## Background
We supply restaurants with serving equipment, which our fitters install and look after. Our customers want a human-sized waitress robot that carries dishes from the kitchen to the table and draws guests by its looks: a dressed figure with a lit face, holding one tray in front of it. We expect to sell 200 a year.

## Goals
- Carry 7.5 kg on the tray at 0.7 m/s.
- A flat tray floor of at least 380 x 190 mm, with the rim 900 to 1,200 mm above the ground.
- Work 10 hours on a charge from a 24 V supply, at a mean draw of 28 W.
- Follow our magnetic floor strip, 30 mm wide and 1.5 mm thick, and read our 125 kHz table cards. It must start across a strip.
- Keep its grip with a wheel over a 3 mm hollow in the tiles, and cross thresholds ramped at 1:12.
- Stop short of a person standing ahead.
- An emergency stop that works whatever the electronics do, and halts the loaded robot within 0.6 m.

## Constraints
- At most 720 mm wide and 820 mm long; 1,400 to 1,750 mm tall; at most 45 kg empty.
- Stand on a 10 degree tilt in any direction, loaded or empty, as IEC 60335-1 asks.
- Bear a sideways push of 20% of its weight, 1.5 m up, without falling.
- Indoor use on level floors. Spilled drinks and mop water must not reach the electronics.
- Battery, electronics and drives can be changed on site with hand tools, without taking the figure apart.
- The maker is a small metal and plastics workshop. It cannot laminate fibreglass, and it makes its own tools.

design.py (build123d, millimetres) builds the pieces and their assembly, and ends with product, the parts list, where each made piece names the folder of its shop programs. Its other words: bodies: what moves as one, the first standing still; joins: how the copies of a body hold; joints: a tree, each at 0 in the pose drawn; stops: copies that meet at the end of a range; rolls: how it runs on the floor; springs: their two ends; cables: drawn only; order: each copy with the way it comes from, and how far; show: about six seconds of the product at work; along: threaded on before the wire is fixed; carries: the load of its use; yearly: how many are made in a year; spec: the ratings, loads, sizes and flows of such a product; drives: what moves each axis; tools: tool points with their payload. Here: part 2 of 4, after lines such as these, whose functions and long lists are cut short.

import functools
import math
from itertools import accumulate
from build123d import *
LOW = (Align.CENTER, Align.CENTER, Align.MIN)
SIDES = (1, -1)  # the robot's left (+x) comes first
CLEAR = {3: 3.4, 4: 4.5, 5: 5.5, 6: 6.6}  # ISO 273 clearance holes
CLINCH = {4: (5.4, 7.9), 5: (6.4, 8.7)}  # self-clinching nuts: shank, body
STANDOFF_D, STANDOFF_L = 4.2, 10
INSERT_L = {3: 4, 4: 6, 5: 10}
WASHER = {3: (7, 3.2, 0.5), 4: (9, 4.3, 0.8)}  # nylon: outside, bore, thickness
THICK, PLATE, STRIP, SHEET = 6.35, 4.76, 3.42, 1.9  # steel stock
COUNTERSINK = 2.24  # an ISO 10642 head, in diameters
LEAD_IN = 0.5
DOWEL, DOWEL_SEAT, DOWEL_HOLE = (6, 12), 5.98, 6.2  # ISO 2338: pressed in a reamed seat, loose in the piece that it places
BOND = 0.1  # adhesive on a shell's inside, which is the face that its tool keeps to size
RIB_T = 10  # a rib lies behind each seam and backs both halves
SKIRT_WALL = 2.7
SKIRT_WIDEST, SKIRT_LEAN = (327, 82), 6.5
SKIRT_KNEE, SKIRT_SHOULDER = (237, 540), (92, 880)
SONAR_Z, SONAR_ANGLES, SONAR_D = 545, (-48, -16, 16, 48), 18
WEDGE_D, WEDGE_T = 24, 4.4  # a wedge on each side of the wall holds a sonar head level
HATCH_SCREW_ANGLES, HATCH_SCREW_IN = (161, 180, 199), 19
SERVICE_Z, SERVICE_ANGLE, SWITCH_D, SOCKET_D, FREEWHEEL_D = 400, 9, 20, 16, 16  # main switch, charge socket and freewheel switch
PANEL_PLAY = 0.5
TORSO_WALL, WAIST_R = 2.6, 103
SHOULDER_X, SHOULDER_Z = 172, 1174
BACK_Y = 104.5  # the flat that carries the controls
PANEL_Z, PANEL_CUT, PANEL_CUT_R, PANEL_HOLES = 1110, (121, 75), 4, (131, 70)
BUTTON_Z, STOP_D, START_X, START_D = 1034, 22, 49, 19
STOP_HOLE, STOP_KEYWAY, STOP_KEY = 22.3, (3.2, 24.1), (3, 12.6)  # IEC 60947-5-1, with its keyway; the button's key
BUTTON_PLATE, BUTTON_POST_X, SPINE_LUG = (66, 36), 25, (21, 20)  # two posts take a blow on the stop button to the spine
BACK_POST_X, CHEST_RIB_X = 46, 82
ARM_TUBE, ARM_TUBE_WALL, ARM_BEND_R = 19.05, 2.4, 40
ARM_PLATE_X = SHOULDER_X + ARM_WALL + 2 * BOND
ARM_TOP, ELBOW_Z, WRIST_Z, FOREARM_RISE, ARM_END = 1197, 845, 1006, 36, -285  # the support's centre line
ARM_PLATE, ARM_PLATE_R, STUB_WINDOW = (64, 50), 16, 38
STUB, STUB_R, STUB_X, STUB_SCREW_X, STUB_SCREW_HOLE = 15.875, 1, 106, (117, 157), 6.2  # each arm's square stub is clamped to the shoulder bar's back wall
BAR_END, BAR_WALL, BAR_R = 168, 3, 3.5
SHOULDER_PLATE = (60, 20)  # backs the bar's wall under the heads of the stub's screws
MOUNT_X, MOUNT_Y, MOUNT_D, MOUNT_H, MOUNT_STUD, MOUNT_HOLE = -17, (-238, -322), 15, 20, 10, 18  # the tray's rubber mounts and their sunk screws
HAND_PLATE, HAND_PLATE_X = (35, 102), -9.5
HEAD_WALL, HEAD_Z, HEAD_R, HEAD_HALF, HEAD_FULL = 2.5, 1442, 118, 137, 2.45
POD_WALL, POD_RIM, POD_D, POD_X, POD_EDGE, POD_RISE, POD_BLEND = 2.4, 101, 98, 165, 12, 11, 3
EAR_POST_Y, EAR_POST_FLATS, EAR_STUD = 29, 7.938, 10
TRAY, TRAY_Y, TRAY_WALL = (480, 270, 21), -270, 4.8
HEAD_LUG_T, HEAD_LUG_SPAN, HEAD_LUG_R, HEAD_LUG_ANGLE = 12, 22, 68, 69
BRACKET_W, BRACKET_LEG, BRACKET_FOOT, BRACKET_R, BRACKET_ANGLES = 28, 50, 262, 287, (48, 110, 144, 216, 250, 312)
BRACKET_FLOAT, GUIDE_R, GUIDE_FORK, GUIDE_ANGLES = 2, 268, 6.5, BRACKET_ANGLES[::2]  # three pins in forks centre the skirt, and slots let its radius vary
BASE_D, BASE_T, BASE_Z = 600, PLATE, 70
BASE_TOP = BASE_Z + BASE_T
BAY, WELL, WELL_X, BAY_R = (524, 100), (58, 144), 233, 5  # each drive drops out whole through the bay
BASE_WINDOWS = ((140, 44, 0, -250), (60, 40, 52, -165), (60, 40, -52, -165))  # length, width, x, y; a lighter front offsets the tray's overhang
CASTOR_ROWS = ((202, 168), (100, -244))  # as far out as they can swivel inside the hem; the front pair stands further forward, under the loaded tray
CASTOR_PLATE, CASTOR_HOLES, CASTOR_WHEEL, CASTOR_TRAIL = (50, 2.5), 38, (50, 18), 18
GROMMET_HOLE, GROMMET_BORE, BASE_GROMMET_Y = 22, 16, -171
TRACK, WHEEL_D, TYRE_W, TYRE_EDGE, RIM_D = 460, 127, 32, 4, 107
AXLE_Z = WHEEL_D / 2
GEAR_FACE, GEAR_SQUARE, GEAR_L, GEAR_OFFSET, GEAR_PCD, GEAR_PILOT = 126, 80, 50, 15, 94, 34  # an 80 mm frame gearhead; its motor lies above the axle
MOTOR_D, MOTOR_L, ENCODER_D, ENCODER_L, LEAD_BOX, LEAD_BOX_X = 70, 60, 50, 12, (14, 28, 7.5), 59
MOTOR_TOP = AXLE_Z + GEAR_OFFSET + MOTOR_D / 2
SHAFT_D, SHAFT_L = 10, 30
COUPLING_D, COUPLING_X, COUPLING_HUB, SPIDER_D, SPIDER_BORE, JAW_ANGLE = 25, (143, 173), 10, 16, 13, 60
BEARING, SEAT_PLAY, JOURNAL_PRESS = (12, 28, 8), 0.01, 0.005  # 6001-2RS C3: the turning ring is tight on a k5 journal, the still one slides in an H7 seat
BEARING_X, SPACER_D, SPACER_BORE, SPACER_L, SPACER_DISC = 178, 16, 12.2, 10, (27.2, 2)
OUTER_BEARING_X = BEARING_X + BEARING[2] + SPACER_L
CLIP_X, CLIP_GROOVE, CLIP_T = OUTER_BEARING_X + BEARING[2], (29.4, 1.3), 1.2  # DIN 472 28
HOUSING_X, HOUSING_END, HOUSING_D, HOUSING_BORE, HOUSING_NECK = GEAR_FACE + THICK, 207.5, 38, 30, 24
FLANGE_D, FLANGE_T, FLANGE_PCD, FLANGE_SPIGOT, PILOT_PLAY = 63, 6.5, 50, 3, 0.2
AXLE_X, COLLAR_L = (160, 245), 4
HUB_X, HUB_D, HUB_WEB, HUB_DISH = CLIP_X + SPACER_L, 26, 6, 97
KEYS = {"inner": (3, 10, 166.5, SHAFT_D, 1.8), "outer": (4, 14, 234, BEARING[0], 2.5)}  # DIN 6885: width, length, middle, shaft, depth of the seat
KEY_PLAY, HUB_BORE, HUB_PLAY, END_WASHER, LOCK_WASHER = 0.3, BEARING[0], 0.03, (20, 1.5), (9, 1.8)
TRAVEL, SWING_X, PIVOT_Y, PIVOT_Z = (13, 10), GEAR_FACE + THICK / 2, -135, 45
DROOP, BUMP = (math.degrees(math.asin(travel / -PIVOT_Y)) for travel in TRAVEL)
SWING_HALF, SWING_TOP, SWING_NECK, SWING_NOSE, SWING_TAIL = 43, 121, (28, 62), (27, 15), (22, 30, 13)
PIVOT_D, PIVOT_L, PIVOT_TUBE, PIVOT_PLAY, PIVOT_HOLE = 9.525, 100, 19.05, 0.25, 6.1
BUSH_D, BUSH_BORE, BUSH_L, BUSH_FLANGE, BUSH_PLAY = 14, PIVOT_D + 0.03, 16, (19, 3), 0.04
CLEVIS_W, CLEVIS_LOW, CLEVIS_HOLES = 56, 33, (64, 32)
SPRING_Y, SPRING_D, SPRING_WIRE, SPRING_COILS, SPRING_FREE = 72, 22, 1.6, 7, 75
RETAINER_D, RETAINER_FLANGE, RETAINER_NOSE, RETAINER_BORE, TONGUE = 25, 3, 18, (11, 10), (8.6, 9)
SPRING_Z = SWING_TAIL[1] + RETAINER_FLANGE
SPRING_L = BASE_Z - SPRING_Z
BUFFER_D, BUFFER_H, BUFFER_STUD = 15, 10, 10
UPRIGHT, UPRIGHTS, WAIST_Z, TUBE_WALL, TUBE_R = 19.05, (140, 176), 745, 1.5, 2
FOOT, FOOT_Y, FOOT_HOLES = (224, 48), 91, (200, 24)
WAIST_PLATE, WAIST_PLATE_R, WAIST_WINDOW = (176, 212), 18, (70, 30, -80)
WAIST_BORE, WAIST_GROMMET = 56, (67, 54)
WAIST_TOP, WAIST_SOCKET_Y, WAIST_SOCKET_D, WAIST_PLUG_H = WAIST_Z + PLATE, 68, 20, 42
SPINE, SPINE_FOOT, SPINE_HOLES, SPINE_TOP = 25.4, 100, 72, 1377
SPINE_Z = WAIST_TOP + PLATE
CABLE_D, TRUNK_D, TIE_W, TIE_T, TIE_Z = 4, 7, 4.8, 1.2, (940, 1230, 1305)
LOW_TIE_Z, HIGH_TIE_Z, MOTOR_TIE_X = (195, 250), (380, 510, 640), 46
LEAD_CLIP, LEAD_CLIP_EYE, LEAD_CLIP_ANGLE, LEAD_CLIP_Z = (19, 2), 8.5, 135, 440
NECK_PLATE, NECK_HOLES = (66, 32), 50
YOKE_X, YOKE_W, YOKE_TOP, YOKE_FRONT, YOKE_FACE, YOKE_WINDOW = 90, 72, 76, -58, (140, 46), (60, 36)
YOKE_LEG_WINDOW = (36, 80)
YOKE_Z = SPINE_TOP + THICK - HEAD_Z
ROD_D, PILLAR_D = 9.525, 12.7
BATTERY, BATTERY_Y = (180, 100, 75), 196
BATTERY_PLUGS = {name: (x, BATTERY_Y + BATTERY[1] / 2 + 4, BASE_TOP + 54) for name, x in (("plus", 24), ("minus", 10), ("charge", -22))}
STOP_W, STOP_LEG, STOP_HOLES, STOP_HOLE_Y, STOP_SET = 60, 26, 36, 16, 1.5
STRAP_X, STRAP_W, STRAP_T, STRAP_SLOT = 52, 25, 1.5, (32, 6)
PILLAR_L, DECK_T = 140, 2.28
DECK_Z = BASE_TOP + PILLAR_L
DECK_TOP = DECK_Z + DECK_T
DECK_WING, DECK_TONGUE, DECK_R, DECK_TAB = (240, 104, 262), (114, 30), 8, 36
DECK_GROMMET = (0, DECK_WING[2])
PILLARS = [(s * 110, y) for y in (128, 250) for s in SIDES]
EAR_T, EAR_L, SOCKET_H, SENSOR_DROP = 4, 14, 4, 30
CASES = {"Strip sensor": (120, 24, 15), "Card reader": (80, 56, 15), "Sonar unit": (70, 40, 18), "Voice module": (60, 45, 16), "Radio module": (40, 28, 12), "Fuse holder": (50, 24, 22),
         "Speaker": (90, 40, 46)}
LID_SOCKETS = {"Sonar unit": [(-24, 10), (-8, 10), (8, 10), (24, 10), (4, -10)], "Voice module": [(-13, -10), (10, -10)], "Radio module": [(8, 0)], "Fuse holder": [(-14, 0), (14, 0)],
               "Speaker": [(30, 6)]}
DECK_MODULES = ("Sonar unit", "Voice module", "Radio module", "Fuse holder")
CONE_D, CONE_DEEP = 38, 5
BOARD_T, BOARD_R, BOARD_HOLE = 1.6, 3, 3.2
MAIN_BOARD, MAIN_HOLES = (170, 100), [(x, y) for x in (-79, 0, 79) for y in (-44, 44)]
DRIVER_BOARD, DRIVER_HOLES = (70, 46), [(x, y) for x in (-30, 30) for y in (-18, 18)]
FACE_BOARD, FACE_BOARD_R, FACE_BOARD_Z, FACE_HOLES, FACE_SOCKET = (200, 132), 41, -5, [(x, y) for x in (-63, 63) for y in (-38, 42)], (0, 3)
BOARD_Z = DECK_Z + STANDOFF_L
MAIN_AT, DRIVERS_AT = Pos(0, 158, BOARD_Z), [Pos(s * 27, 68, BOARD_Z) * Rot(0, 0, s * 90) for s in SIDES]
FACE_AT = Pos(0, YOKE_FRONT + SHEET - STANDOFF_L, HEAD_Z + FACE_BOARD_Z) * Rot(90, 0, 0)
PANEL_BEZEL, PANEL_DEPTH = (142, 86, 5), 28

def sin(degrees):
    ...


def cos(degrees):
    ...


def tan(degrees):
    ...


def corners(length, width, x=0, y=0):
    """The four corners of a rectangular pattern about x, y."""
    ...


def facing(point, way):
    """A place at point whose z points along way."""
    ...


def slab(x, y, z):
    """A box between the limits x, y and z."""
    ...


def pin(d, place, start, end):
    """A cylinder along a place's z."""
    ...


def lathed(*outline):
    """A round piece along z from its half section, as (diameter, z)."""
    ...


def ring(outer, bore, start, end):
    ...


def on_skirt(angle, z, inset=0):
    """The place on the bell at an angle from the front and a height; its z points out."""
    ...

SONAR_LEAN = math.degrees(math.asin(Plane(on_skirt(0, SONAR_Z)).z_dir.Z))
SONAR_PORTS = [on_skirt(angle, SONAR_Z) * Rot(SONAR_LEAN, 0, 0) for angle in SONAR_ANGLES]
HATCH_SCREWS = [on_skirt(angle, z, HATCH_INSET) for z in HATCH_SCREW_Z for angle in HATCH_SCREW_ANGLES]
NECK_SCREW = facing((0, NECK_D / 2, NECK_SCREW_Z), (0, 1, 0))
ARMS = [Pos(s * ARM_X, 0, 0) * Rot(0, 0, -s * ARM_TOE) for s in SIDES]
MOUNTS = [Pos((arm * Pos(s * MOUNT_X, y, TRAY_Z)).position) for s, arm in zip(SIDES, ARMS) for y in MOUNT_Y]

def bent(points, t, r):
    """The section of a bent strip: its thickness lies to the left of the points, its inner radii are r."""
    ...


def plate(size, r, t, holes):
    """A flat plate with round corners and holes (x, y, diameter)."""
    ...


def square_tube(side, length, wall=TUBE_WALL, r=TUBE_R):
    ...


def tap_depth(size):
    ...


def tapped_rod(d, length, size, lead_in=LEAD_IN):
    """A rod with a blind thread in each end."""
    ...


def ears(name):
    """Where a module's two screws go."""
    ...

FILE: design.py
def plan(places):
    return [(at.position.X, at.position.Y) for at in places]


DRIVES = [Rot(0, 0, 0), Rot(0, 0, 180)]
SWINGS = [Pos(s * SWING_X, 0, 0) for s in SIDES]
CLEVIS_BOLTS = [p for s in SIDES for p in corners(*CLEVIS_HOLES, s * SWING_X, PIVOT_Y)]
CLEVIS_DOWELS = [(s * SWING_X + side * CLEVIS_HOLES[0] / 2, PIVOT_Y) for s in SIDES for side in SIDES]
SPRING_SPOTS = [(s * SWING_X, SPRING_Y) for s in SIDES]
CASTORS = [(s * x, y) for s in SIDES for x, y in CASTOR_ROWS]
CASTOR_BOLTS = [p for x, y in CASTORS for p in corners(CASTOR_HOLES, CASTOR_HOLES, x, y)]
FOOT_BOLTS = [p for s in SIDES for p in corners(*FOOT_HOLES, 0, s * FOOT_Y)]
BRACKETS = [Rot(0, 0, angle - 90) for angle in BRACKET_ANGLES]
BRACKET_BOLTS = plan(at * Pos(BRACKET_R, 0, 0) for at in BRACKETS)
BASE_DOWELS = [(0, s * FOOT_Y) for s in SIDES] + plan(Rot(0, 0, angle - 90) * Pos(GUIDE_R, 0, 0) for angle in GUIDE_ANGLES)
BATTERY_STOPS = [Pos(0, BATTERY_Y, BASE_TOP) * Rot(0, 0, 90 * k) * Pos(0, BATTERY[1 - k % 2] / 2, 0) for k in range(4)]
STOP_BOLTS = plan(at * Pos(s * STOP_HOLES / 2, STOP_HOLE_Y, 0) for at in BATTERY_STOPS for s in SIDES)
SENSOR_EARS = ears("Strip sensor") + ears("Card reader")
DECK_EARS = [at for name in DECK_MODULES for at in ears(name)]
DECK_STANDOFFS = plan([MAIN_AT * Pos(p) for p in MAIN_HOLES] + [at * Pos(p) for at in DRIVERS_AT for p in DRIVER_HOLES])
BASE_THREADS = {5: CASTOR_BOLTS + CLEVIS_BOLTS + FOOT_BOLTS + SPRING_SPOTS, 4: plan(SENSOR_EARS) + STOP_BOLTS}
BASE_HOLES = {DOWEL_SEAT: BASE_DOWELS + CLEVIS_DOWELS, CLEAR[5]: PILLARS, GROMMET_HOLE: [(0, BASE_GROMMET_Y)]}


def make_base_plate():
    """Steel, so that the weight lies low."""
    with BuildPart() as base:
        with BuildSketch() as bay:
            Rectangle(*BAY)
            with Locations((WELL_X, 0), (-WELL_X, 0)):
                Rectangle(*WELL)
            fillet(bay.vertices(), BAY_R)
            with Locations([at * Pos(BRACKET_R, 0, 0) for at in BRACKETS]):
                SlotCenterToCenter(2 * BRACKET_FLOAT, CLEAR[5])
            with Locations(corners(2 * STRAP_X, BATTERY[1] + STRAP_SLOT[1], 0, BATTERY_Y)):
                SlotOverall(*STRAP_SLOT)
            for length, width, x, y in BASE_WINDOWS:
                with Locations((x, y)):
                    SlotOverall(length, width)
        Cylinder(BASE_D / 2, BASE_T, align=LOW)
        extrude(bay.sketch, amount=BASE_T, mode=Mode.SUBTRACT)
        for d, spots in (BASE_THREADS | BASE_HOLES).items():
            with Locations(spots):
                Hole(d / 2)
    return base.part


def make_skirt_bracket():
    """An angle whose leg is bonded in the skirt and whose foot is screwed to the base plate."""
    wall = Plane(on_skirt(90, BASE_TOP + BRACKET_LEG / 2, SKIRT_WALL + BOND + BRACKET_W ** 2 / 8 / SKIRT_WIDEST[0]))
    lean = math.degrees(math.asin(wall.z_dir.Z))
    heel = wall.origin.X + BRACKET_LEG / 2 * tan(lean)
    with BuildPart() as bracket:
        section = bent([(BRACKET_FOOT, BASE_TOP), (heel, BASE_TOP), (heel - BRACKET_LEG * tan(lean), BASE_TOP + BRACKET_LEG)], SHEET, SHEET)
        extrude(Plane.XZ * section, amount=BRACKET_W / 2, both=True)
        add(pin(CLINCH[5][0], Pos(BRACKET_R, 0, BASE_TOP), 0, SHEET), mode=Mode.SUBTRACT)
        with BuildSketch(Plane.XY.offset(BASE_TOP)), Locations((BRACKET_FOOT, 0)):
            SlotCenterToCenter(2 * (GUIDE_R + BRACKET_FLOAT - BRACKET_FOOT), GUIDE_FORK)
        extrude(amount=SHEET, mode=Mode.SUBTRACT)
    return bracket.part


def make_battery_stop():
    """Its slots let it be set against the pack."""
    with BuildPart() as stop:
        extrude(Plane.YZ * bent([(0, STOP_LEG), (0, 0), (STOP_LEG, 0)], SHEET, SHEET), amount=STOP_W / 2, both=True)
        with BuildSketch(), Locations([(s * STOP_HOLES / 2, STOP_HOLE_Y) for s in SIDES]):
            SlotCenterToCenter(2 * STOP_SET, CLEAR[4], rotation=90)
        extrude(amount=SHEET, mode=Mode.SUBTRACT)
    return stop.part


def make_deck():
    """Its tongue slides in between the uprights; it is narrower than the hatch. The pack's leads pass through a grommet in its tab."""
    (width, front, back), (tongue, tip) = DECK_WING, DECK_TONGUE
    with BuildPart() as deck:
        with BuildSketch() as outline:
            with Locations((0, (front + back) / 2)):
                Rectangle(width, back - front)
            with Locations((0, (front + tip) / 2)):
                Rectangle(tongue, front - tip)
            fillet([v for v in outline.vertices() if v.Y != front or abs(v.X) > tongue], DECK_R)
            with Locations(DECK_GROMMET):
                Circle(DECK_TAB / 2)
        extrude(amount=DECK_T)
        for d, spots in ((CLEAR[5], PILLARS), (STANDOFF_D, DECK_STANDOFFS), (CLINCH[4][0], plan(DECK_EARS)), (GROMMET_HOLE, [DECK_GROMMET])):
            with Locations(spots):
                Hole(d / 2)
    return deck.part


def make_deck_pillar():
    return tapped_rod(PILLAR_D, PILLAR_L, 5)


# ---------------------------------------------------------------- drive and suspension; round pieces lie along z at their distance from the robot's middle

AXLE = Pos(0, 0, AXLE_Z) * Rot(0, 90, 0)
GEAR_BOLTS = corners(GEAR_PCD * sin(45), GEAR_PCD * sin(45), -GEAR_OFFSET)
FLANGE_BOLTS = [(FLANGE_PCD / 2 * cos(a), FLANGE_PCD / 2 * sin(a)) for a in range(45, 360, 90)]


PIVOT = Pos(0, PIVOT_Y, PIVOT_Z) * Rot(0, 90, 0)


def make_swing_arm():
    """It lies about x = 0 and serves both sides. Its nose meets the clevis at full droop; its tail's tongue takes the spring retainer."""
    (low, high), (tail_low, tail_high, tail_half), (tongue, tall) = SWING_NECK, SWING_TAIL, TONGUE
    nose = [(PIVOT_Y - ahead, PIVOT_Z + (BASE_Z - STRIP - PIVOT_Z - ahead * sin(DROOP)) / cos(DROOP)) for ahead in SWING_NOSE]
    body = [(-SWING_HALF, high), (-SWING_HALF, SWING_TOP), (SWING_HALF, SWING_TOP), (SWING_HALF, PIVOT_Z), (SPRING_Y - tail_half - 3, tail_high)]
    chin = [(PIVOT_Y - SWING_NOSE[1], low), (nose[0][0], PIVOT_Z)]
    with BuildPart() as arm:
        with BuildSketch(Plane.YZ) as outline:
            Polygon(*nose, (PIVOT_Y, high), *body, (SPRING_Y + tail_half, tail_high), (SPRING_Y + tail_half, tail_low), *chin, align=None)
            fillet([outline.vertices().sort_by_distance(corner)[0] for corner in body + chin], 5)
            with Locations((SPRING_Y, tail_high)):
                Rectangle(tongue, tall, align=LOW[1:])
        extrude(amount=THICK / 2, both=True)
        holes = [(5, AXLE * Pos(p)) for p in GEAR_BOLTS + FLANGE_BOLTS] + [(GEAR_PILOT + PILOT_PLAY, AXLE), (PIVOT_TUBE + PILOT_PLAY, PIVOT)]
        add([pin(d, at, -THICK, THICK) for d, at in holes], mode=Mode.SUBTRACT)
    return arm.part


def make_clevis():
    """The swing arm's fork, about x = 0; it is dowelled and screwed under the base plate."""
    x = PIVOT_L / 2 + STRIP
    with BuildPart() as clevis:
        section = bent([(x, CLEVIS_LOW), (x, BASE_Z), (-x, BASE_Z), (-x, CLEVIS_LOW)], STRIP, STRIP)
        extrude(Plane.XZ.offset(-PIVOT_Y) * section, amount=CLEVIS_W / 2, both=True)
        fillet(clevis.edges().filter_by(Axis.X).group_by(Axis.Z)[0], 8)
        holes = [(CLEAR[5], p) for p in corners(*CLEVIS_HOLES, 0, PIVOT_Y)] + [(DOWEL_HOLE, (s * CLEVIS_HOLES[0] / 2, PIVOT_Y)) for s in SIDES]
        add([pin(PIVOT_HOLE, PIVOT, -x, x)] + [pin(d, Pos(*p, BASE_Z), -STRIP, 0) for d, p in holes], mode=Mode.SUBTRACT)
    return clevis.part


def make_bearing_housing():
    """It shrouds the coupling and carries the wheel, whose knocks the gearhead's own bearings would not bear."""
    c, seat, (groove, width) = LEAD_IN, BEARING[1] + SEAT_PLAY, CLIP_GROOVE
    start, back = HOUSING_X - FLANGE_SPIGOT, HOUSING_X + FLANGE_T
    with BuildPart() as housing:
        add(lathed((HOUSING_BORE + 2 * c, start), (GEAR_PILOT - 2 * c, start), (GEAR_PILOT, start + c), (GEAR_PILOT, HOUSING_X), (FLANGE_D - 2 * c, HOUSING_X),
                   (FLANGE_D, HOUSING_X + c), (FLANGE_D, back - c), (FLANGE_D - 2 * c, back), (HOUSING_D, back), (HOUSING_D, HOUSING_END - c), (HOUSING_D - 2 * c, HOUSING_END),
                   (seat + 2 * c, HOUSING_END), (seat, HOUSING_END - c), (seat, BEARING_X), (HOUSING_NECK, BEARING_X), (HOUSING_NECK, BEARING_X - COLLAR_L),
                   (HOUSING_BORE, BEARING_X - COLLAR_L), (HOUSING_BORE, start + c)))
        add(pin(groove, Pos(0, 0, CLIP_X), 0, width), mode=Mode.SUBTRACT)
        add([pin(CLEAR[5], Pos(p), HOUSING_X, back) for p in FLANGE_BOLTS], mode=Mode.SUBTRACT)
    return housing.part


def make_key(which):
    """A round-ended parallel key where it lies in the axle, on the +x side."""
    width, length, middle, shaft, depth = KEYS[which]
    with BuildPart() as key:
        with BuildSketch(Plane.YZ.offset(shaft / 2 - depth)), Locations((0, middle)):
            SlotOverall(length, width, rotation=90)
        extrude(amount=width)
    return key.part


def keyway(which, start, end):
    """The hub's keyway for that key."""
    width, _, _, shaft, depth = KEYS[which]
    return slab((0, shaft / 2 - depth + width + KEY_PLAY), (-width / 2, width / 2), (start, end))


def make_axle():
    c, (start, end), collar, journal = LEAD_IN, AXLE_X, BEARING_X - COLLAR_L, BEARING[0] + JOURNAL_PRESS
    with BuildPart() as axle:
        add(lathed((0, start), (SHAFT_D - 2 * c, start), (SHAFT_D, start + c), (SHAFT_D, collar), (SPACER_D, collar), (SPACER_D, BEARING_X), (journal, BEARING_X),
                   (journal, CLIP_X), (HUB_BORE - HUB_PLAY, CLIP_X + 1), (HUB_BORE - HUB_PLAY, end - c), (BEARING[0] - 2 * c, end), (0, end)))
        add(pin(5, Pos(0, 0, end), -tap_depth(5), 0), mode=Mode.SUBTRACT)
        add([make_key(which) for which in KEYS], mode=Mode.SUBTRACT)
    return axle.part


def make_axle_spacer():
    """Its disc centres it in the housing until the axle comes; outside, it throws off mop water."""
    c, bore, (disc, thick) = LEAD_IN, SPACER_BORE, SPACER_DISC
    half = [(bore, c), (bore + 2 * c, 0), (SPACER_D - 0.6, 0), (SPACER_D, 0.3), (SPACER_D, (SPACER_L - thick) / 2), (disc, (SPACER_L - thick) / 2)]
    return lathed(*half, *((d, SPACER_L - z) for d, z in reversed(half)))


def make_wheel_hub():
    half = [(HUB_BORE, 0), (HUB_D, 0), (HUB_D, (TYRE_W - HUB_WEB) / 2), (HUB_DISH, (TYRE_W - HUB_WEB) / 2), (HUB_DISH, 0), (RIM_D, 0)]
    with BuildPart() as hub:
        add(lathed(*half, *((d, TYRE_W - z) for d, z in reversed(half))))
        add(keyway("outer", 0, TYRE_W), mode=Mode.SUBTRACT)
    return hub.part


def make_tyre():
    with BuildPart() as tyre:
        with BuildSketch(Plane.XZ) as section:
            with BuildLine():
                ThreePointArc((WHEEL_D / 2 - 0.5, -TYRE_W / 2), (WHEEL_D / 2, 0), (WHEEL_D / 2 - 0.5, TYRE_W / 2))
                Polyline((WHEEL_D / 2 - 0.5, TYRE_W / 2), (RIM_D / 2, TYRE_W / 2), (RIM_D / 2, -TYRE_W / 2), (WHEEL_D / 2 - 0.5, -TYRE_W / 2))
            make_face()
            fillet(section.vertices().group_by(Axis.X)[-1], TYRE_EDGE)
        revolve(axis=Axis.Z)
    return tyre.part


def make_pivot_pin():
    return tapped_rod(PIVOT_D, PIVOT_L, 6)


def make_pivot_tube():
    """One reamed bore keeps both bushes in line."""
    c, end = LEAD_IN, PIVOT_L / 2 - PIVOT_PLAY - BUSH_FLANGE[1]
    half = [(BUSH_D, end - c), (BUSH_D + 2 * c, end), (PIVOT_TUBE - 2 * c, end), (PIVOT_TUBE, end - c)]
    return lathed(*half, *((d, -z) for d, z in reversed(half)))


def make_pivot_bush():
    """Bonded in the tube, since a press would close its bore on the pin."""
    c, seat, (flange, thick) = LEAD_IN, BUSH_D - BUSH_PLAY, BUSH_FLANGE
    return lathed((BUSH_BORE + 2 * c, 0), (seat - 2 * c, 0), (seat, c), (seat, BUSH_L - thick), (flange, BUSH_L - thick), (flange, BUSH_L - c), (flange - 2 * c, BUSH_L),
                  (BUSH_BORE + 2 * c, BUSH_L), (BUSH_BORE, BUSH_L - c), (BUSH_BORE, c))


def make_spring():
    """The coil's envelope: 37 N as fitted, 17 N and 51 N at the stops. With the drive's own weight its wheel carries 84 N."""
    return lathed((SPRING_D - 2 * SPRING_WIRE, 0), (SPRING_D, 0), (SPRING_D, SPRING_L), (SPRING_D - 2 * SPRING_WIRE, SPRING_L))


def make_spring_retainer():
    """Its nose guides the spring and meets the buffer at full bump."""
    c, (bore, deep) = LEAD_IN, RETAINER_BORE
    top = PIVOT_Z - SWING_TAIL[1] + (BASE_Z - BUFFER_H - PIVOT_Z) * cos(BUMP) - (SPRING_Y + BUFFER_D / 2 - PIVOT_Y) * sin(BUMP)
    return lathed((bore + 2 * c, 0), (RETAINER_D - 2 * c, 0), (RETAINER_D, c), (RETAINER_D, RETAINER_FLANGE), (RETAINER_NOSE, RETAINER_FLANGE), (RETAINER_NOSE, top - c),
                  (RETAINER_NOSE - 2 * c, top), (0, top), (0, deep), (bore, deep), (bore, c))


# ---------------------------------------------------------------- welded frame

def make_column_foot():
    return plate(FOOT, 6, PLATE, [(x, y, CLEAR[5]) for x, y in corners(*FOOT_HOLES)] + [(0, 0, DOWEL_HOLE)])


def make_upright():
    return square_tube(UPRIGHT, WAIST_Z - BASE_TOP - PLATE)


WAIST_DOWELS = [(s * SPINE_HOLES / 2, 0) for s in SIDES]
WAIST_THREADS = {5: corners(SPINE_HOLES, SPINE_HOLES), 4: plan(ears("Speaker"))}


def make_waist_plate():
    holes = WAIST_THREADS | {DOWEL_SEAT: WAIST_DOWELS, WAIST_SOCKET_D + PANEL_PLAY: [(0, WAIST_SOCKET_Y)], GROMMET_HOLE: [WAIST_GROMMET], WAIST_BORE: [(0, 0)]}
    with BuildPart() as waist:
        add(plate(WAIST_PLATE, WAIST_PLATE_R, PLATE, [(x, y, d) for d, spots in holes.items() for x, y in spots]))
        with BuildSketch(), Locations((0, WAIST_WINDOW[2])):
            SlotOverall(*WAIST_WINDOW[:2])
        extrude(amount=PLATE, mode=Mode.SUBTRACT)
    return waist.part


def make_spine_foot():
    return plate((SPINE_FOOT, SPINE_FOOT), 14, PLATE, [(x, y, CLEAR[5]) for x, y in corners(SPINE_HOLES, SPINE_HOLES)] + [(x, y, DOWEL_HOLE) for x, y in WAIST_DOWELS] + [(0, 0, 10)])


def make_spine():
    return square_tube(SPINE, SPINE_TOP - SPINE_Z)


def make_spine_lug():
    """It is welded to the spine's side and carries a post behind the stop button."""
    with BuildPart() as lug:
        with BuildSketch() as outline:
            with Locations((SPINE / 2, 0)):
                Rectangle(*SPINE_LUG, align=(Align.MIN, Align.CENTER))
            fillet(outline.vertices().group_by(Axis.X)[-1], 6)
            with Locations((BUTTON_POST_X, 0)):
                Circle(CLEAR[4] / 2, mode=Mode.SUBTRACT)
        extrude(amount=STRIP)
    return lug.part


# Along the bar, diameter, the wall's side: each screw's head passes the wide hole and bears on the far wall
SHOULDER_BAR_HOLES = [(x - SPINE / 2, d, side * far) for x, size, far in ((BACK_POST_X, 4, 1), (CHEST_RIB_X, 5, -1)) for d, side in ((CLEAR[size], 1), (2 * size, -1))]
SHOULDER_BAR_HOLES += [(x - SPINE / 2, STUB_SCREW_HOLE, 1) for x in STUB_SCREW_X]


def make_shoulder_bar():
    with BuildPart() as bar:
        add(square_tube(SPINE, BAR_END - SPINE / 2, BAR_WALL, BAR_R))
        add([pin(d, facing((0, 0, z), (0, side, 0)), 0, SPINE) for z, d, side in SHOULDER_BAR_HOLES], mode=Mode.SUBTRACT)
    return bar.part


def make_shoulder_plate():
    """It is welded along the shoulder bar's back wall, which alone would bend too easily where the arm's stub is clamped."""
    return plate(SHOULDER_PLATE, 3, STRIP, [(x - sum(STUB_SCREW_X) / 2, 0, CLEAR[6]) for x in STUB_SCREW_X])


def make_arm_stub():
    """Along z from its tip. Two screws place it and clamp its flat to the bar's back wall, which takes the tray's moment. The bore is no fit: it leaves 1.8 above and below
    and 3.5 in front, where the tube's weld bead lies."""
    length = ARM_PLATE_X - STUB_X
    with BuildPart() as stub:
        with BuildSketch():
            RectangleRounded(STUB, STUB, STUB_R)
        extrude(amount=length)
        add(lathed((0, 0), (STUB - 2, 0), (2 * STUB - 2, STUB / 4), (2 * STUB - 2, length), (0, length)), mode=Mode.INTERSECT)
        add([pin(6, facing((0, 0, x - STUB_X), (0, 1, 0)), -STUB, STUB) for x in STUB_SCREW_X], mode=Mode.SUBTRACT)
    return stub.part


def make_neck_plate():
    return plate(NECK_PLATE, 10, THICK, [(s * NECK_HOLES / 2, 0, 5) for s in SIDES])


def make_arm_plate():
    return plate(ARM_PLATE, ARM_PLATE_R, THICK, [])


HAND_HOLES = [(MOUNT_X - HAND_PLATE_X, y - sum(MOUNT_Y) / 2) for y in MOUNT_Y]


def make_hand_plate():
    return plate(HAND_PLATE, 6, PLATE, [(x, y, 4) for x, y in HAND_HOLES])


ARM_LINE = [(0, 0, ARM_TOP), (0, 0, ELBOW_Z), (0, -(WRIST_Z - ELBOW_Z) / tan(FOREARM_RISE), WRIST_Z), (0, ARM_END, WRIST_Z)]

def make_arm_tube():
    with BuildPart() as tube:
        with BuildLine():
            FilletPolyline(*ARM_LINE, radius=ARM_BEND_R)
        with BuildSketch(Plane.XY.offset(ARM_TOP)):
            Circle(ARM_TUBE / 2)
            Circle(ARM_TUBE / 2 - ARM_TUBE_WALL, mode=Mode.SUBTRACT)
        sweep()
    return tube.part


def make_back_post():
    return tapped_rod(ROD_D, BACK_Y - TORSO_WALL - SPINE / 2, 4)


def make_ear_post():
    """Hexagonal, so that a socket runs it on to its stud from outside."""
    length = POD_X - POD_WALL - YOKE_X
    with BuildPart() as post:
        with BuildSketch():
            RegularPolygon(EAR_POST_FLATS / 2, 6, major_radius=False)
        extrude(amount=length)
        add(tapped_rod(EAR_POST_FLATS + 2, length, 3, lead_in=1), mode=Mode.INTERSECT)
    return post.part


LUG_BOLTS = [(s * HEAD_LUG_R * cos(HEAD_LUG_ANGLE), HEAD_LUG_R * sin(HEAD_LUG_ANGLE)) for s in SIDES]


def make_head_yoke():
    """Two legs carry the head's halves and the ear posts, the front flange the face board."""
    with BuildPart() as yoke:
        legs = bent([(-YOKE_X, YOKE_TOP), (-YOKE_X, YOKE_Z), (YOKE_X, YOKE_Z), (YOKE_X, YOKE_TOP)], SHEET, SHEET)
        extrude(Plane.XZ * legs, amount=YOKE_W / 2, both=True)
        extrude(Plane.YZ * bent([(YOKE_FRONT, YOKE_FACE[1]), (YOKE_FRONT, YOKE_Z), (YOKE_W / 2, YOKE_Z)], SHEET, SHEET), amount=YOKE_FACE[0] / 2, both=True)
        holes = [(y, z, CLINCH[4][0]) for y, z in LUG_BOLTS] + [(s * EAR_POST_Y, POD_RISE, 3) for s in SIDES]
        add([pin(d, facing((0, y, z), (1, 0, 0)), -YOKE_X, YOKE_X) for y, z, d in holes], mode=Mode.SUBTRACT)
        with BuildSketch(Plane.XZ.offset(-YOKE_FRONT)):
            with Locations([(x, z + FACE_BOARD_Z) for x, z in FACE_HOLES]):
                Circle(STANDOFF_D / 2)
            with Locations((0, FACE_SOCKET[1] + FACE_BOARD_Z)):
                RectangleRounded(*YOKE_WINDOW, 6)
        extrude(amount=SHEET, both=True, mode=Mode.SUBTRACT)
        with BuildSketch(Plane.YZ):
            RectangleRounded(*YOKE_LEG_WINDOW, 10)
        extrude(amount=YOKE_X, both=True, mode=Mode.SUBTRACT)
        add([pin(CLEAR[5], Pos(s * NECK_HOLES / 2, 0, YOKE_Z), 0, SHEET) for s in SIDES], mode=Mode.SUBTRACT)
    return yoke.part


# ---------------------------------------------------------------- boards

def make_main_board():
    return plate(MAIN_BOARD, BOARD_R, BOARD_T, [(x, y, BOARD_HOLE) for x, y in MAIN_HOLES])


def make_driver_board():
    return plate(DRIVER_BOARD, BOARD_R, BOARD_T, [(x, y, BOARD_HOLE) for x, y in DRIVER_HOLES])


def make_face_board():
    return plate(FACE_BOARD, FACE_BOARD_R, BOARD_T, [(x, y, BOARD_HOLE) for x, y in FACE_HOLES])


# ---------------------------------------------------------------- bought pieces

@functools.cache
def screw(kind, size, length):
    """ISO 4762 cap, ISO 7380 button, ISO 7045 pan or ISO 10642 countersunk."""
    if kind == "cap":
        d, high = {4: 7, 5: 8.5, 6: 10}[size], size
        head = [(d, 0), (d, 0.9 * high), (0.9 * d, high)]
    elif kind == "countersunk":
        d, high = COUNTERSINK * size, 0
        head = [(d, 0)]
    else:
        d, high = (5.6, 2.4) if kind == "pan" else {3: (5.7, 1.65), 4: (7.6, 2.2), 5: (9.5, 2.75), 6: (10.5, 3.3)}[size]
        head = [(d, 0), (d, 0.2 * high), (0.8 * d, 0.65 * high), (0.5 * d, high)]
    with BuildPart() as piece:
        add(lathed((0, -length), (0.8 * size, -length), (size, 0.1 * size - length), (size, 0 if high else (size - d) / 2), *head, (0, high)))
        with BuildSketch(Plane.XY.offset(high)):
            RegularPolygon((0.4 if kind == "cap" else 0.3) * size, 6, major_radius=False)
        extrude(amount=-0.4 * size, mode=Mode.SUBTRACT)
    return piece.part


@functools.cache
def nut(size, flats, high):
    with BuildPart() as piece:
        with BuildSketch():
            RegularPolygon(flats / 2, 6, major_radius=False)
            Circle(size / 2, mode=Mode.SUBTRACT)
        extrude(amount=high)
    return piece.part


@functools.cache
def clinch_nut(size):
    shank, body = CLINCH[size]
    return lathed((size, -0.9), (shank, -0.9), (shank, 0), (body, 0), (body, 2), (size, 2))


def insert(size):
    return ring(size + 1, size, -INSERT_L[size], 0)


def washer(size):
    outside, bore, thick = WASHER[size]
    return ring(outside, bore, 0, thick)


def grommet(t):
    lip, barb = GROMMET_HOLE + 6, GROMMET_HOLE + 2
    return lathed((GROMMET_BORE, -3), (GROMMET_HOLE - 1, -3), (barb, 0), (GROMMET_HOLE, 0), (GROMMET_HOLE, t), (lip, t), (lip, t + 2), (GROMMET_BORE, t + 2))


def make_castor_plate():
    side, thick = CASTOR_PLATE
    with BuildPart() as top:
        add(Pos(0, 0, BASE_Z - thick) * plate((side, side), 5, thick, [(x, y, CLEAR[5]) for x, y in corners(CASTOR_HOLES, CASTOR_HOLES)]))
        add(ring(32, 8.1, BASE_Z - 9, BASE_Z - thick))
    return top.part


def make_castor_fork():
    (d, width), top = CASTOR_WHEEL, BASE_Z - 9.1
    with BuildPart() as fork:
        add(lathed((0, top - 5), (32, top - 5), (32, top), (8, top), (8, top + 6), (0, top + 6)))
        for s in SIDES:
            with BuildSketch(Plane.YZ.offset(s * (width / 2 + 1.3))):
                with Locations((CASTOR_TRAIL, d / 2)):
                    Circle(8)
                Polygon((-11, top - 3), (CASTOR_TRAIL - 6, d / 2 - 5), (CASTOR_TRAIL + 8, d / 2 + 1), (11, top - 3), align=None)
            extrude(amount=1, both=True)
        add(pin(6, facing((0, CASTOR_TRAIL, d / 2), (1, 0, 0)), -width / 2 - 4, width / 2 + 4))
    return fork.part


def make_castor_wheel():
    d, half = CASTOR_WHEEL[0], CASTOR_WHEEL[1] / 2
    with BuildPart() as wheel:
        add(ring(d, 6.1, -half, half))
        fillet(wheel.edges().filter_by(GeomType.CIRCLE).group_by(SortBy.RADIUS)[-1], 4)
    return wheel.part


def make_gearmotor():
    """Gearhead, motor, encoder cap and the box from which the motor's and the encoder's lead run inboard."""
    back = GEAR_FACE - GEAR_L
    with BuildPart() as motor:
        add(Pos(-GEAR_OFFSET, 0, back) * plate((GEAR_SQUARE, GEAR_SQUARE), 7, GEAR_L, [(x + GEAR_OFFSET, y, CLEAR[5]) for x, y in GEAR_BOLTS]))
        add(pin(GEAR_PILOT, Pos(0, 0, GEAR_FACE), 0, 3))
        tail = back - MOTOR_L
        add(Pos(-GEAR_OFFSET, 0, 0) * lathed((0, back), (MOTOR_D, back), (MOTOR_D, tail + 3), (MOTOR_D - 6, tail), (ENCODER_D, tail), (ENCODER_D - 2, tail - ENCODER_L), (0, tail - ENCODER_L)))
        add(slab((AXLE_Z - MOTOR_TOP - LEAD_BOX[2], -GEAR_OFFSET), (-LEAD_BOX[1] / 2, LEAD_BOX[1] / 2), (LEAD_BOX_X, LEAD_BOX_X + LEAD_BOX[0])))
        add(pin(SHAFT_D + 0.1, Pos(0, 0, GEAR_FACE), -20, 3), mode=Mode.SUBTRACT)
    return motor.part


def make_gearmotor_shaft():
    with BuildPart() as shaft:
        add(pin(SHAFT_D, Pos(0, 0, GEAR_FACE), -19.9, SHAFT_L))
        add(Pos(0, 0, GEAR_FACE + SHAFT_L - KEYS["inner"][2] - 6.5) * make_key("inner"))
    return shaft.part


def jaws(places, bore, start, end):
    """Sectors of the coupling's section, about these angles."""
    section = Plane.XZ * Pos((bore + COUPLING_D + 2) / 4, (start + end) / 2) * Face.make_rect((COUPLING_D + 2 - bore) / 2, end - start)
    return [Solid.revolve(Rot(0, 0, angle - JAW_ANGLE / 2) * section, JAW_ANGLE, Axis.Z) for angle in places]


SET_SCREW = facing((0, SHAFT_D / 2 + 5, COUPLING_HUB / 2), (0, 1, 0))


def make_coupling_hub():
    with BuildPart() as hub:
        add(ring(COUPLING_D + 4, SHAFT_D, 0, COUPLING_HUB))
        add(jaws((45, 225), SPIDER_D, COUPLING_HUB, 2 * COUPLING_HUB - 0.5))
        add(pin(COUPLING_D, Location(), 0, 2 * COUPLING_HUB), mode=Mode.INTERSECT)
        add([keyway("inner", 0, COUPLING_HUB), pin(4, SET_SCREW, -6, 5)], mode=Mode.SUBTRACT)
    return hub.part


def make_coupling_spider():
    with BuildPart() as spider:
        add(ring(COUPLING_D, SPIDER_BORE, COUPLING_HUB, 2 * COUPLING_HUB))
        add(jaws(range(45, 360, 90), SPIDER_D, 0, 3 * COUPLING_HUB), mode=Mode.SUBTRACT)
    return spider.part


def make_set_screw():
    with BuildPart() as piece:
        add(lathed((0, -5), (2.5, -5), (4, -4.25), (4, 0), (0, 0)))
        with BuildSketch():
            RegularPolygon(1, 6, major_radius=False)
        extrude(amount=-2.5, mode=Mode.SUBTRACT)
    return piece.part


def make_circlip():
    with BuildPart() as clip:
        add(ring(CLIP_GROOVE[0], 24, 0, CLIP_T))
        add(slab((0, 20), (-3, 3), (0, CLIP_T)), mode=Mode.SUBTRACT)
    return clip.part


def make_battery():
    with BuildPart() as pack:
        Box(*BATTERY, align=LOW)
        fillet(pack.edges(), 3)
        for x, y, z in BATTERY_PLUGS.values():
            add(slab((x - 5, x + 5), (0, y - BATTERY_Y), (z - BASE_TOP - 5, z - BASE_TOP + 5)))
    return pack.part


def make_battery_strap():
    """Round the pack and, through two slots, under the base plate."""
    with BuildPart() as strap:
        with BuildSketch(Plane.YZ), Locations((BATTERY_Y, BASE_Z)):
            Rectangle(BATTERY[1], BASE_T + BATTERY[2], align=LOW[1:])
            offset(amount=STRAP_T)
        extrude(amount=STRAP_W / 2, both=True)
        add(slab((-STRAP_W, STRAP_W), (BATTERY_Y - BATTERY[1] / 2, BATTERY_Y + BATTERY[1] / 2), (BASE_Z, BASE_TOP + BATTERY[2])), mode=Mode.SUBTRACT)
    return strap.part


def make_buffer():
    return lathed((0, -BUFFER_H), (BUFFER_D, -BUFFER_H), (BUFFER_D, 0), (5, 0), (5, BUFFER_STUD), (0, BUFFER_STUD))


def make_dowel():
    d, length = DOWEL
    return lathed((0, 0), (0.8 * d, 0), (d, 0.1 * d), (d, length - 0.1 * d), (0.8 * d, length), (0, length))


def make_stud():
    return lathed((0, 0), (3, 0), (3, EAR_STUD - 0.35), (2.3, EAR_STUD), (0, EAR_STUD))


def make_tube_tie(side, d):
    """Round a square tube and a row of cables on its +y face."""
    with BuildPart() as tie:
        with BuildSketch():
            with Locations((0, d / 2)):
                RectangleRounded(side + 2 * TIE_T, side + d + 2 * TIE_T, TUBE_R + TIE_T)
                RectangleRounded(side, side + d, TUBE_R, mode=Mode.SUBTRACT)
            with Locations((0, -side / 2 - 3)):
                Rectangle(7, 5)
        extrude(amount=TIE_W / 2, both=True)
    return tie.part


def make_motor_tie():
    """Round the motor and its two leads, which lie on the -x side."""
    r, bundle = MOTOR_D / 2, CABLE_D + 1
    a = math.degrees(math.acos(1 - bundle / r))
    with BuildPart() as tie:
        for out, mode in ((TIE_T, Mode.ADD), (0, Mode.SUBTRACT)):
            with BuildSketch():
                Circle(r + out)
                with Locations((-r, 0)):
                    Circle(bundle + out)
                flank = [(-(r + out) * cos(a), (r + out) * sin(a)), (-r - (bundle + out) * cos(a), (bundle + out) * sin(a))]
                Polygon(*flank, *((x, -y) for x, y in reversed(flank)), align=None)
            extrude(amount=TIE_W / 2, both=True, mode=mode)
        with Locations((0, r + 3)):
            Box(7, 5, TIE_W)
    return tie.part


def make_lead_clip():
    """Its loop lies about x."""
    side, thick = LEAD_CLIP
    with BuildPart() as clip:
        add(plate((side, side), 2, thick, []))
        add(facing((0, 0, thick + LEAD_CLIP_EYE / 2 + LEAD_IN), (1, 0, 0)) * ring(LEAD_CLIP_EYE + 2 * TIE_T, LEAD_CLIP_EYE, -TIE_W / 2, TIE_W / 2))
    return clip.part


def make_module(name):
    """A case with two ears; its sockets stand on the lid, or in the side of one that hangs under the base."""
    length, width, high = CASES[name]
    with BuildPart() as case:
        add(plate((length + 2 * EAR_L, 14), 4, EAR_T, [(s * (length + EAR_L) / 2, 0, CLEAR[4]) for s in SIDES]))
        add(plate((length, width), 3, high, []))
        chamfer(case.edges().group_by(Axis.Z)[-1], 1)
        for x, y in LID_SOCKETS.get(name, []):
            add(slab((x - 5, x + 5), (y - 3, y + 3), (high, high + SOCKET_H)))
        if name not in LID_SOCKETS:
            add(slab((-8, 8), (0, width / 2 + SOCKET_H), (4, high - 3)))
    return case.part


# Round panel devices: thread, its pitch, length behind the panel, the nut's width across flats, and the head's half section
DEVICES = {"Sonar": (SONAR_D, 1, 24, 24, [(24, 0), (24, 1), (22, 2), (16, 2), (15.5, 1), (0, 1)]),
           "Main switch": (SWITCH_D, 1, 32, 26, [(25, 0), (25, 2), (23, 3), (17, 3), (16, 7), (0, 7)]),
           "Charge socket": (SOCKET_D, 1, 16, 19, [(20, 0), (20, 2), (16, 2), (16, 7), (13, 7), (13, 1), (0, 1)]),
           "Freewheel switch": (FREEWHEEL_D, 1, 30, 19, [(20, 0), (20, 4), (18, 5), (14, 5), (13, 14), (0, 14)]),
           "Waist socket": (WAIST_SOCKET_D, 1, 18, 23, [(24, 0), (24, 2), (WAIST_SOCKET_D, 2), (WAIST_SOCKET_D, 10), (0, 10)]),
           "Stop button": (STOP_D, 1, 42, 27, [(29, 0), (29, 8), (18, 9), (18, 15), (40, 17), (40, 23), (30, 27), (0, 28)]),
           "Start button": (START_D, 1, 30, 24, [(22, 0), (22, 1), (20, 2), (14, 2), (14, 3), (0, 3)])}
PANEL_NUT_H = 4


def make_device(name):
    d, _, length, _, head = DEVICES[name]
    return lathed((0, -length), (d - 6, -length), (d - 6, 4 - length), (d, 4 - length), (d, 0), *head)


def make_stop_button():
    wide, reach = STOP_KEY
    with BuildPart() as button:
        add(make_device("Stop button"))
        add(slab((-wide / 2, wide / 2), (0, reach), (0.2 - TORSO_WALL - SHEET, 0)))
    return button.part


def device_nut(name):
    return nut(DEVICES[name][0], DEVICES[name][3], PANEL_NUT_H)


def make_waist_plug():
    return lathed((WAIST_SOCKET_D, 2), (24, 2), (24, 14), (20, 14), (20, WAIST_PLUG_H - 8), (16, WAIST_PLUG_H), (0, WAIST_PLUG_H), (0, 10.5), (WAIST_SOCKET_D, 10.5))


def make_touch_panel():
    with BuildPart() as panel:
        add(plate(PANEL_BEZEL[:2], 5, PANEL_BEZEL[2], [(x, y, CLEAR[3]) for x, y in corners(*PANEL_HOLES)]))
        add(Pos(0, 0, -PANEL_DEPTH) * plate([side - 1 for side in PANEL_CUT], PANEL_CUT_R, PANEL_DEPTH, []))
        add(slab((-7, 7), (-3, 3), (-PANEL_DEPTH - SOCKET_H, -PANEL_DEPTH)))
        add(Pos(0, 0, PANEL_BEZEL[2] - 1.5) * plate((110, 64), 1, 2, []), mode=Mode.SUBTRACT)
    return panel.part


def make_led():
    with BuildPart() as lamp:
        add(lathed((0, 0), (5.8, 0), (5.8, 1), (5, 1), (5, 8.6), (0, 8.6)))
        fillet(lamp.edges().sort_by(Axis.Z)[-1], 2.2)
    return lamp.part


def make_speaker():
    length, width, high = CASES["Speaker"]
    with BuildPart() as box:
        add(make_module("Speaker"))
        add([facing((s * length / 4, -width / 2, high / 2), (0, 1, 0)) * lathed((0, 0), (CONE_D, 0), (12, CONE_DEEP), (0, CONE_DEEP - 1)) for s in SIDES], mode=Mode.SUBTRACT)
    return box.part


def make_tray_mount():
    return lathed((0, -MOUNT_H - MOUNT_STUD), (4, -MOUNT_H - MOUNT_STUD), (4, -MOUNT_H), (MOUNT_D, -MOUNT_H), (MOUNT_D, 2 - MOUNT_H), (MOUNT_D - 2, -MOUNT_H / 2), (MOUNT_D, -2), (MOUNT_D, 0), (4, 0), (4, -6), (0, -6))


# ---------------------------------------------------------------- places

UP, DOWN, FRONT, BACK, LEFT, RIGHT = (0, 0, 1), (0, 0, -1), (0, -1, 0), (0, 1, 0), (1, 0, 0), (-1, 0, 0)
FLIP = Rot(180, 0, 0)
HEAD = Pos(0, 0, HEAD_Z)
AXLES = [drive * AXLE for drive in DRIVES]
PIVOTS = [at * PIVOT for at in SWINGS]
PIVOT_ENDS = [at * end for at in PIVOTS for end in (Location(), FLIP)]
WAIST_SOCKET = Pos(0, WAIST_SOCKET_Y, WAIST_TOP)
SONARS = [at * Pos(0, 0, WEDGE_T) for at in SONAR_PORTS]
WEDGE_SAG = (WEDGE_D / 2) ** 2 / 2 / SKIRT_KNEE[0]  # the inner wedge's rim bears on the hollow wall
INNER_WEDGES = [at * Pos(0, 0, -(SKIRT_WALL + WEDGE_SAG) / cos(SONAR_LEAN) - WEDGE_T) * Rot(0, 0, 180) for at in SONAR_PORTS]
COUPLING_HUBS = [at * end for at in AXLES for end in (Pos(0, 0, COUPLING_X[0]), Pos(0, 0, COUPLING_X[1]) * FLIP)]
PODS = [HEAD * Rot(0, 0, s * 90) * Rot(90, 0, 0) for s in SIDES]
PANEL = Plane((0, BACK_Y, PANEL_Z), x_dir=RIGHT, z_dir=BACK).location
STOP_BUTTON, START_BUTTON = (Plane((x, BACK_Y, BUTTON_Z), x_dir=RIGHT, z_dir=BACK).location for x in (0, START_X))
HEAD_LUGS = [HEAD * Rot(0, 0, s * 90) * Rot(90, 0, 0) * Rot(0, 0, 90 + side * s * (HEAD_LUG_ANGLE - 90)) for side in (-1, 1) for s in SIDES]
EAR_POSTS = [pod * Pos(s * EAR_POST_Y, POD_RISE, YOKE_X) for pod in PODS for s in SIDES]
POST_FEET = [(s * x, y, z, wall) for x, y, z, wall in ((BACK_POST_X, SPINE / 2, SHOULDER_Z, BAR_WALL), (BUTTON_POST_X, SPINE / 2 - SHEET, BUTTON_Z, STRIP)) for s in SIDES]
BACK_POSTS = [facing(foot[:3], BACK) for foot in POST_FEET]
SPINE_LUGS = [Pos(0, SPINE / 2 - SHEET, BUTTON_Z) * Rot(90, 0, turn) for turn in (0, 180)]
SHOULDER_PLATES = [Plane((s * sum(STUB_SCREW_X) / 2, SPINE / 2, SHOULDER_Z), x_dir=LEFT, z_dir=BACK).location for s in SIDES]
HATCH_LUGS = [Rot(0, 0, angle) for angle in HATCH_SCREW_ANGLES]
# An upright's face that carries leads lies toward +y of these places: the front of each rear upright, and the inner side of each
MOTOR_RUNS = [Pos(s * UPRIGHTS[0] / 2, UPRIGHTS[1] / 2, 0) * Rot(0, 0, 180) for s in SIDES]
FLOOR_RUNS, (SPEAKER_RUN, TRUNK_RUN) = ([Pos(s * UPRIGHTS[0] / 2, row * UPRIGHTS[1] / 2, 0) * Rot(0, 0, s * 90) for s in SIDES] for row in (-1, 1))
UPRIGHT_TIES = [run * Pos(0, 0, z) for runs, heights in ((MOTOR_RUNS, LOW_TIE_Z), (FLOOR_RUNS, LOW_TIE_Z[:1]), ([SPEAKER_RUN], HIGH_TIE_Z)) for run in runs for z in heights]
LEAD_CLIPS = [on_skirt(s * LEAD_CLIP_ANGLE, LEAD_CLIP_Z, SKIRT_WALL + 2 * BOND) * FLIP for s in SIDES]
BOARD_BOLTS = [Pos(x, y, BOARD_Z + BOARD_T) for x, y in DECK_STANDOFFS]
FACE_BOLTS = [FACE_AT * Pos(x, y, BOARD_T) for x, y in FACE_HOLES]
PANEL_BOLTS = [PANEL * Pos(x, y, 0) for x, y in corners(*PANEL_HOLES)]


def above(spots, z):
    return [Pos(x, y, z) for x, y in spots]


def below(spots, z):
    return [Pos(x, y, z) * FLIP for x, y in spots]


def across(x, thick):
    """The places of two arm plates whose inner faces are x from the middle."""
    return [Plane((left, 0, SHOULDER_Z), x_dir=BACK, z_dir=LEFT).location for left in (x, -x - thick)]


def behind_skirt(at, name):
    """A panel nut's place; its corners bear on the hollow wall."""
    sag = (DEVICES[name][3] / 2 / cos(30)) ** 2 / 2 / math.hypot(at.position.X, at.position.Y)
    return at * Pos(0, 0, -SKIRT_WALL - sag) * FLIP


# Where a nylon washer, captive on its screw, lies on a shell or a lug
WASHER_SEATS = {"Hatch screw": HATCH_SCREWS, "Back screw": [facing((x, BACK_Y, z), BACK) for x, _, z, _ in POST_FEET],
                "Lug screw": [at * Pos(HEAD_LUG_R, 0, YOKE_X + HEAD_LUG_T) for at in HEAD_LUGS], "Pod screw": [at * Pos(0, 0, POD_X - YOKE_X) for at in EAR_POSTS]}
WASHERS = {4: WASHER_SEATS["Hatch screw"] + WASHER_SEATS["Back screw"] + WASHER_SEATS["Lug screw"], 3: WASHER_SEATS["Pod screw"]}


def on_washers(name, size):
    return [at * Pos(0, 0, WASHER[size][2]) for at in WASHER_SEATS[name]]


# Liquid thread-locker cracks ABS. These screws pass through plastic: they come with a nylon patch (DIN 267-28) and go in dry, M3 to 0.2 N m, M4 to 0.4 and M5 to 1.5 over the patch's drag.
PATCHED = [*WASHER_SEATS, "Tray screw", "Neck screw", "Panel screw", "Chest screw", "Module screw", "Speaker screw", "Sensor screw", "Board screw", "Face screw"]
# Screws: kind, size, length, places. Only those that clamp metal to metal, and the set screws, go in with medium thread-locker.
SCREWS = {
    "Castor screw": ("button", 5, 8, below(CASTOR_BOLTS, BASE_Z - CASTOR_PLATE[1])),
    "Clevis screw": ("cap", 5, 8, below(CLEVIS_BOLTS, BASE_Z - STRIP)),
    "Pivot screw": ("button", 6, 16, [at * Pos(0, 0, PIVOT_L / 2 + STRIP) for at in PIVOT_ENDS]),
    "Motor screw": ("cap", 5, 55, [at * Pos(x, y, GEAR_FACE - GEAR_L) * FLIP for at in AXLES for x, y in GEAR_BOLTS]),
    "Housing screw": ("cap", 5, 12, [at * Pos(x, y, HOUSING_X + FLANGE_T) for at in AXLES for x, y in FLANGE_BOLTS]),
    "Wheel screw": ("cap", 5, 12, [at * Pos(0, 0, HUB_X + TYRE_W + END_WASHER[1] + LOCK_WASHER[1]) for at in AXLES]),
    "Foot screw": ("cap", 5, 10, above(FOOT_BOLTS, BASE_TOP + PLATE)),
    "Base screw": ("button", 5, 10, below(BRACKET_BOLTS, BASE_Z)),
    "Stop screw": ("button", 4, 6, above(STOP_BOLTS, BASE_TOP + SHEET)),
    "Pillar screw": ("button", 5, 16, below(PILLARS, BASE_Z)),
    "Deck screw": ("button", 5, 12, above(PILLARS, DECK_TOP)),
    "Module screw": ("button", 4, 10, [at * Pos(0, 0, EAR_T) for at in DECK_EARS]),
    "Speaker screw": ("button", 4, 10, [at * Pos(0, 0, EAR_T) for at in ears("Speaker")]),
    "Sensor screw": ("cap", 4, 40, [at * Pos(0, 0, EAR_T) for at in SENSOR_EARS]),
    "Board screw": ("pan", 3, 6, BOARD_BOLTS),
    "Face screw": ("pan", 3, 6, FACE_BOLTS),
    "Spine screw": ("cap", 5, 10, above(corners(SPINE_HOLES, SPINE_HOLES), SPINE_Z)),
    "Shoulder screw": ("cap", 6, 16, [facing((s * x, SPINE / 2 + STRIP, SHOULDER_Z), BACK) for s in SIDES for x in STUB_SCREW_X]),
    "Back post screw": ("cap", 4, 12, [facing((x, y - wall, z), FRONT) for x, y, z, wall in POST_FEET]),
    "Chest screw": ("cap", 5, 12, [facing((s * CHEST_RIB_X, BAR_WALL - SPINE / 2, SHOULDER_Z), BACK) for s in SIDES]),
    "Back screw": ("button", 4, 12, on_washers("Back screw", 4)),
    "Neck screw": ("pan", 3, 8, [NECK_SCREW]),
    "Hatch screw": ("button", 4, 10, on_washers("Hatch screw", 4)),
    "Panel screw": ("pan", 3, 12, [at * Pos(0, 0, PANEL_BEZEL[2]) for at in PANEL_BOLTS]),
    "Yoke screw": ("button", 5, 8, [Pos(s * NECK_HOLES / 2, 0, HEAD_Z + YOKE_Z + SHEET) for s in SIDES]),
    "Lug screw": ("cap", 4, 20, on_washers("Lug screw", 4)),
    "Pod screw": ("button", 3, 8, on_washers("Pod screw", 3)),
    "Tray screw": ("countersunk", 4, 10, [at * Pos(0, 0, TRAY_WALL) for at in MOUNTS]),
}
YOKE_NUTS = [at * Pos(HEAD_LUG_R, 0, YOKE_X - SHEET) * FLIP for at in HEAD_LUGS]
M4_NUTS = below(plan(DECK_EARS), DECK_Z) + YOKE_NUTS
M5_NUTS = above(BRACKET_BOLTS, BASE_TOP + SHEET)
M4_INSERTS = [at * Pos(0, 0, -SKIRT_WALL - BOND) for at in HATCH_SCREWS]
M3_INSERTS = [NECK_SCREW] + [at * Pos(0, 0, -TORSO_WALL - BOND) for at in PANEL_BOLTS]
M5_INSERTS = [facing((s * CHEST_RIB_X, -SPINE / 2, SHOULDER_Z), BACK) for s in SIDES]
STANDOFFS = [at * Pos(0, 0, -BOARD_T - STANDOFF_L) for at in BOARD_BOLTS + FACE_BOLTS]
DOWELS = above(BASE_DOWELS, BASE_Z) + below(CLEVIS_DOWELS, BASE_TOP) + above(WAIST_DOWELS, WAIST_Z)
RIB_SIDES = [at * Plane.XZ.offset(-RIB_T / 2).location for at in DRIVES]
ARM_RIBS = [arm * Plane.YZ.offset(-RIB_T / 2).location for arm in ARMS]


def copies(piece, places):
    return [at * piece for at in places]


def screws(name):
    return copies(screw(*SCREWS[name][:3]), SCREWS[name][3])


def on_axles(piece, *distances):
    return copies(piece, [at * Pos(0, 0, x) for at in AXLES for x in distances or (0,)])


if __name__ == "__main__":
    assembly = Compound(children=[
        Pos(0, 0, BASE_Z) * make_base_plate(),  # Base plate-1
        *copies(make_castor_plate(), above(CASTORS, 0)),  # Castor plate
        *copies(make_castor_fork(), above(CASTORS, 0)),  # Castor fork
        *copies(make_castor_wheel(), [Pos(x, y + CASTOR_TRAIL, CASTOR_WHEEL[0] / 2) * Rot(0, 90, 0) for x, y in CASTORS]),  # Castor wheel
        *copies(make_dowel(), DOWELS),  # Dowel
        *copies(make_clevis(), SWINGS),  # Clevis
        *copies(make_pivot_pin(), [at * Pos(0, 0, -PIVOT_L / 2) for at in PIVOTS]),  # Pivot pin
        *copies(make_pivot_bush(), [at * Pos(0, 0, PIVOT_L / 2 - PIVOT_PLAY - BUSH_L) for at in PIVOT_ENDS]),  # Pivot bush
        *copies(make_pivot_tube(), PIVOTS),  # Pivot tube
        *copies(make_swing_arm(), SWINGS),  # Swing arm
        *copies(make_spring_retainer(), above(SPRING_SPOTS, SWING_TAIL[1])),  # Spring retainer
        *copies(make_spring(), above(SPRING_SPOTS, SPRING_Z)),  # Spring
        *copies(make_buffer(), above(SPRING_SPOTS, BASE_Z)),  # Buffer
        *on_axles(make_gearmotor()),  # Gearmotor
        *on_axles(make_gearmotor_shaft()),  # Gearmotor shaft
        *copies(make_coupling_hub(), COUPLING_HUBS),  # Coupling hub
        *copies(make_set_screw(), [at * SET_SCREW for at in COUPLING_HUBS]),  # Set screw
        *on_axles(make_coupling_spider(), COUPLING_X[0]),  # Coupling spider
        *on_axles(make_bearing_housing()),  # Bearing housing
        *on_axles(ring(BEARING[1], 17.2, 0, BEARING[2]), BEARING_X, OUTER_BEARING_X),  # Bearing outer ring
        *on_axles(ring(17.1, BEARING[0], 0, BEARING[2]), BEARING_X, OUTER_BEARING_X),  # Bearing inner ring

        *on_axles(make_axle_spacer(), OUTER_BEARING_X - SPACER_L, CLIP_X),  # Axle spacer
        *on_axles(make_circlip(), CLIP_X),  # Circlip
        *on_axles(make_axle()),  # Axle
        *on_axles(make_key("inner")),  # Coupling key
        *on_axles(make_key("outer")),  # Wheel key
        *on_axles(make_wheel_hub(), HUB_X),  # Wheel hub
        *on_axles(make_tyre(), TRACK / 2),  # Tyre
        *on_axles(ring(END_WASHER[0], 5.3, 0, END_WASHER[1]), HUB_X + TYRE_W),  # Wheel washer
        *on_axles(ring(LOCK_WASHER[0], 5.4, 0, LOCK_WASHER[1]), HUB_X + TYRE_W + END_WASHER[1]),  # Lock washer
        *copies(make_column_foot(), [Pos(0, s * FOOT_Y, BASE_TOP) for s in SIDES]),  # Column foot
        *copies(make_upright(), above(corners(*UPRIGHTS), BASE_TOP + PLATE)),  # Upright
        Pos(0, 0, WAIST_Z) * make_waist_plate(),  # Waist plate-1
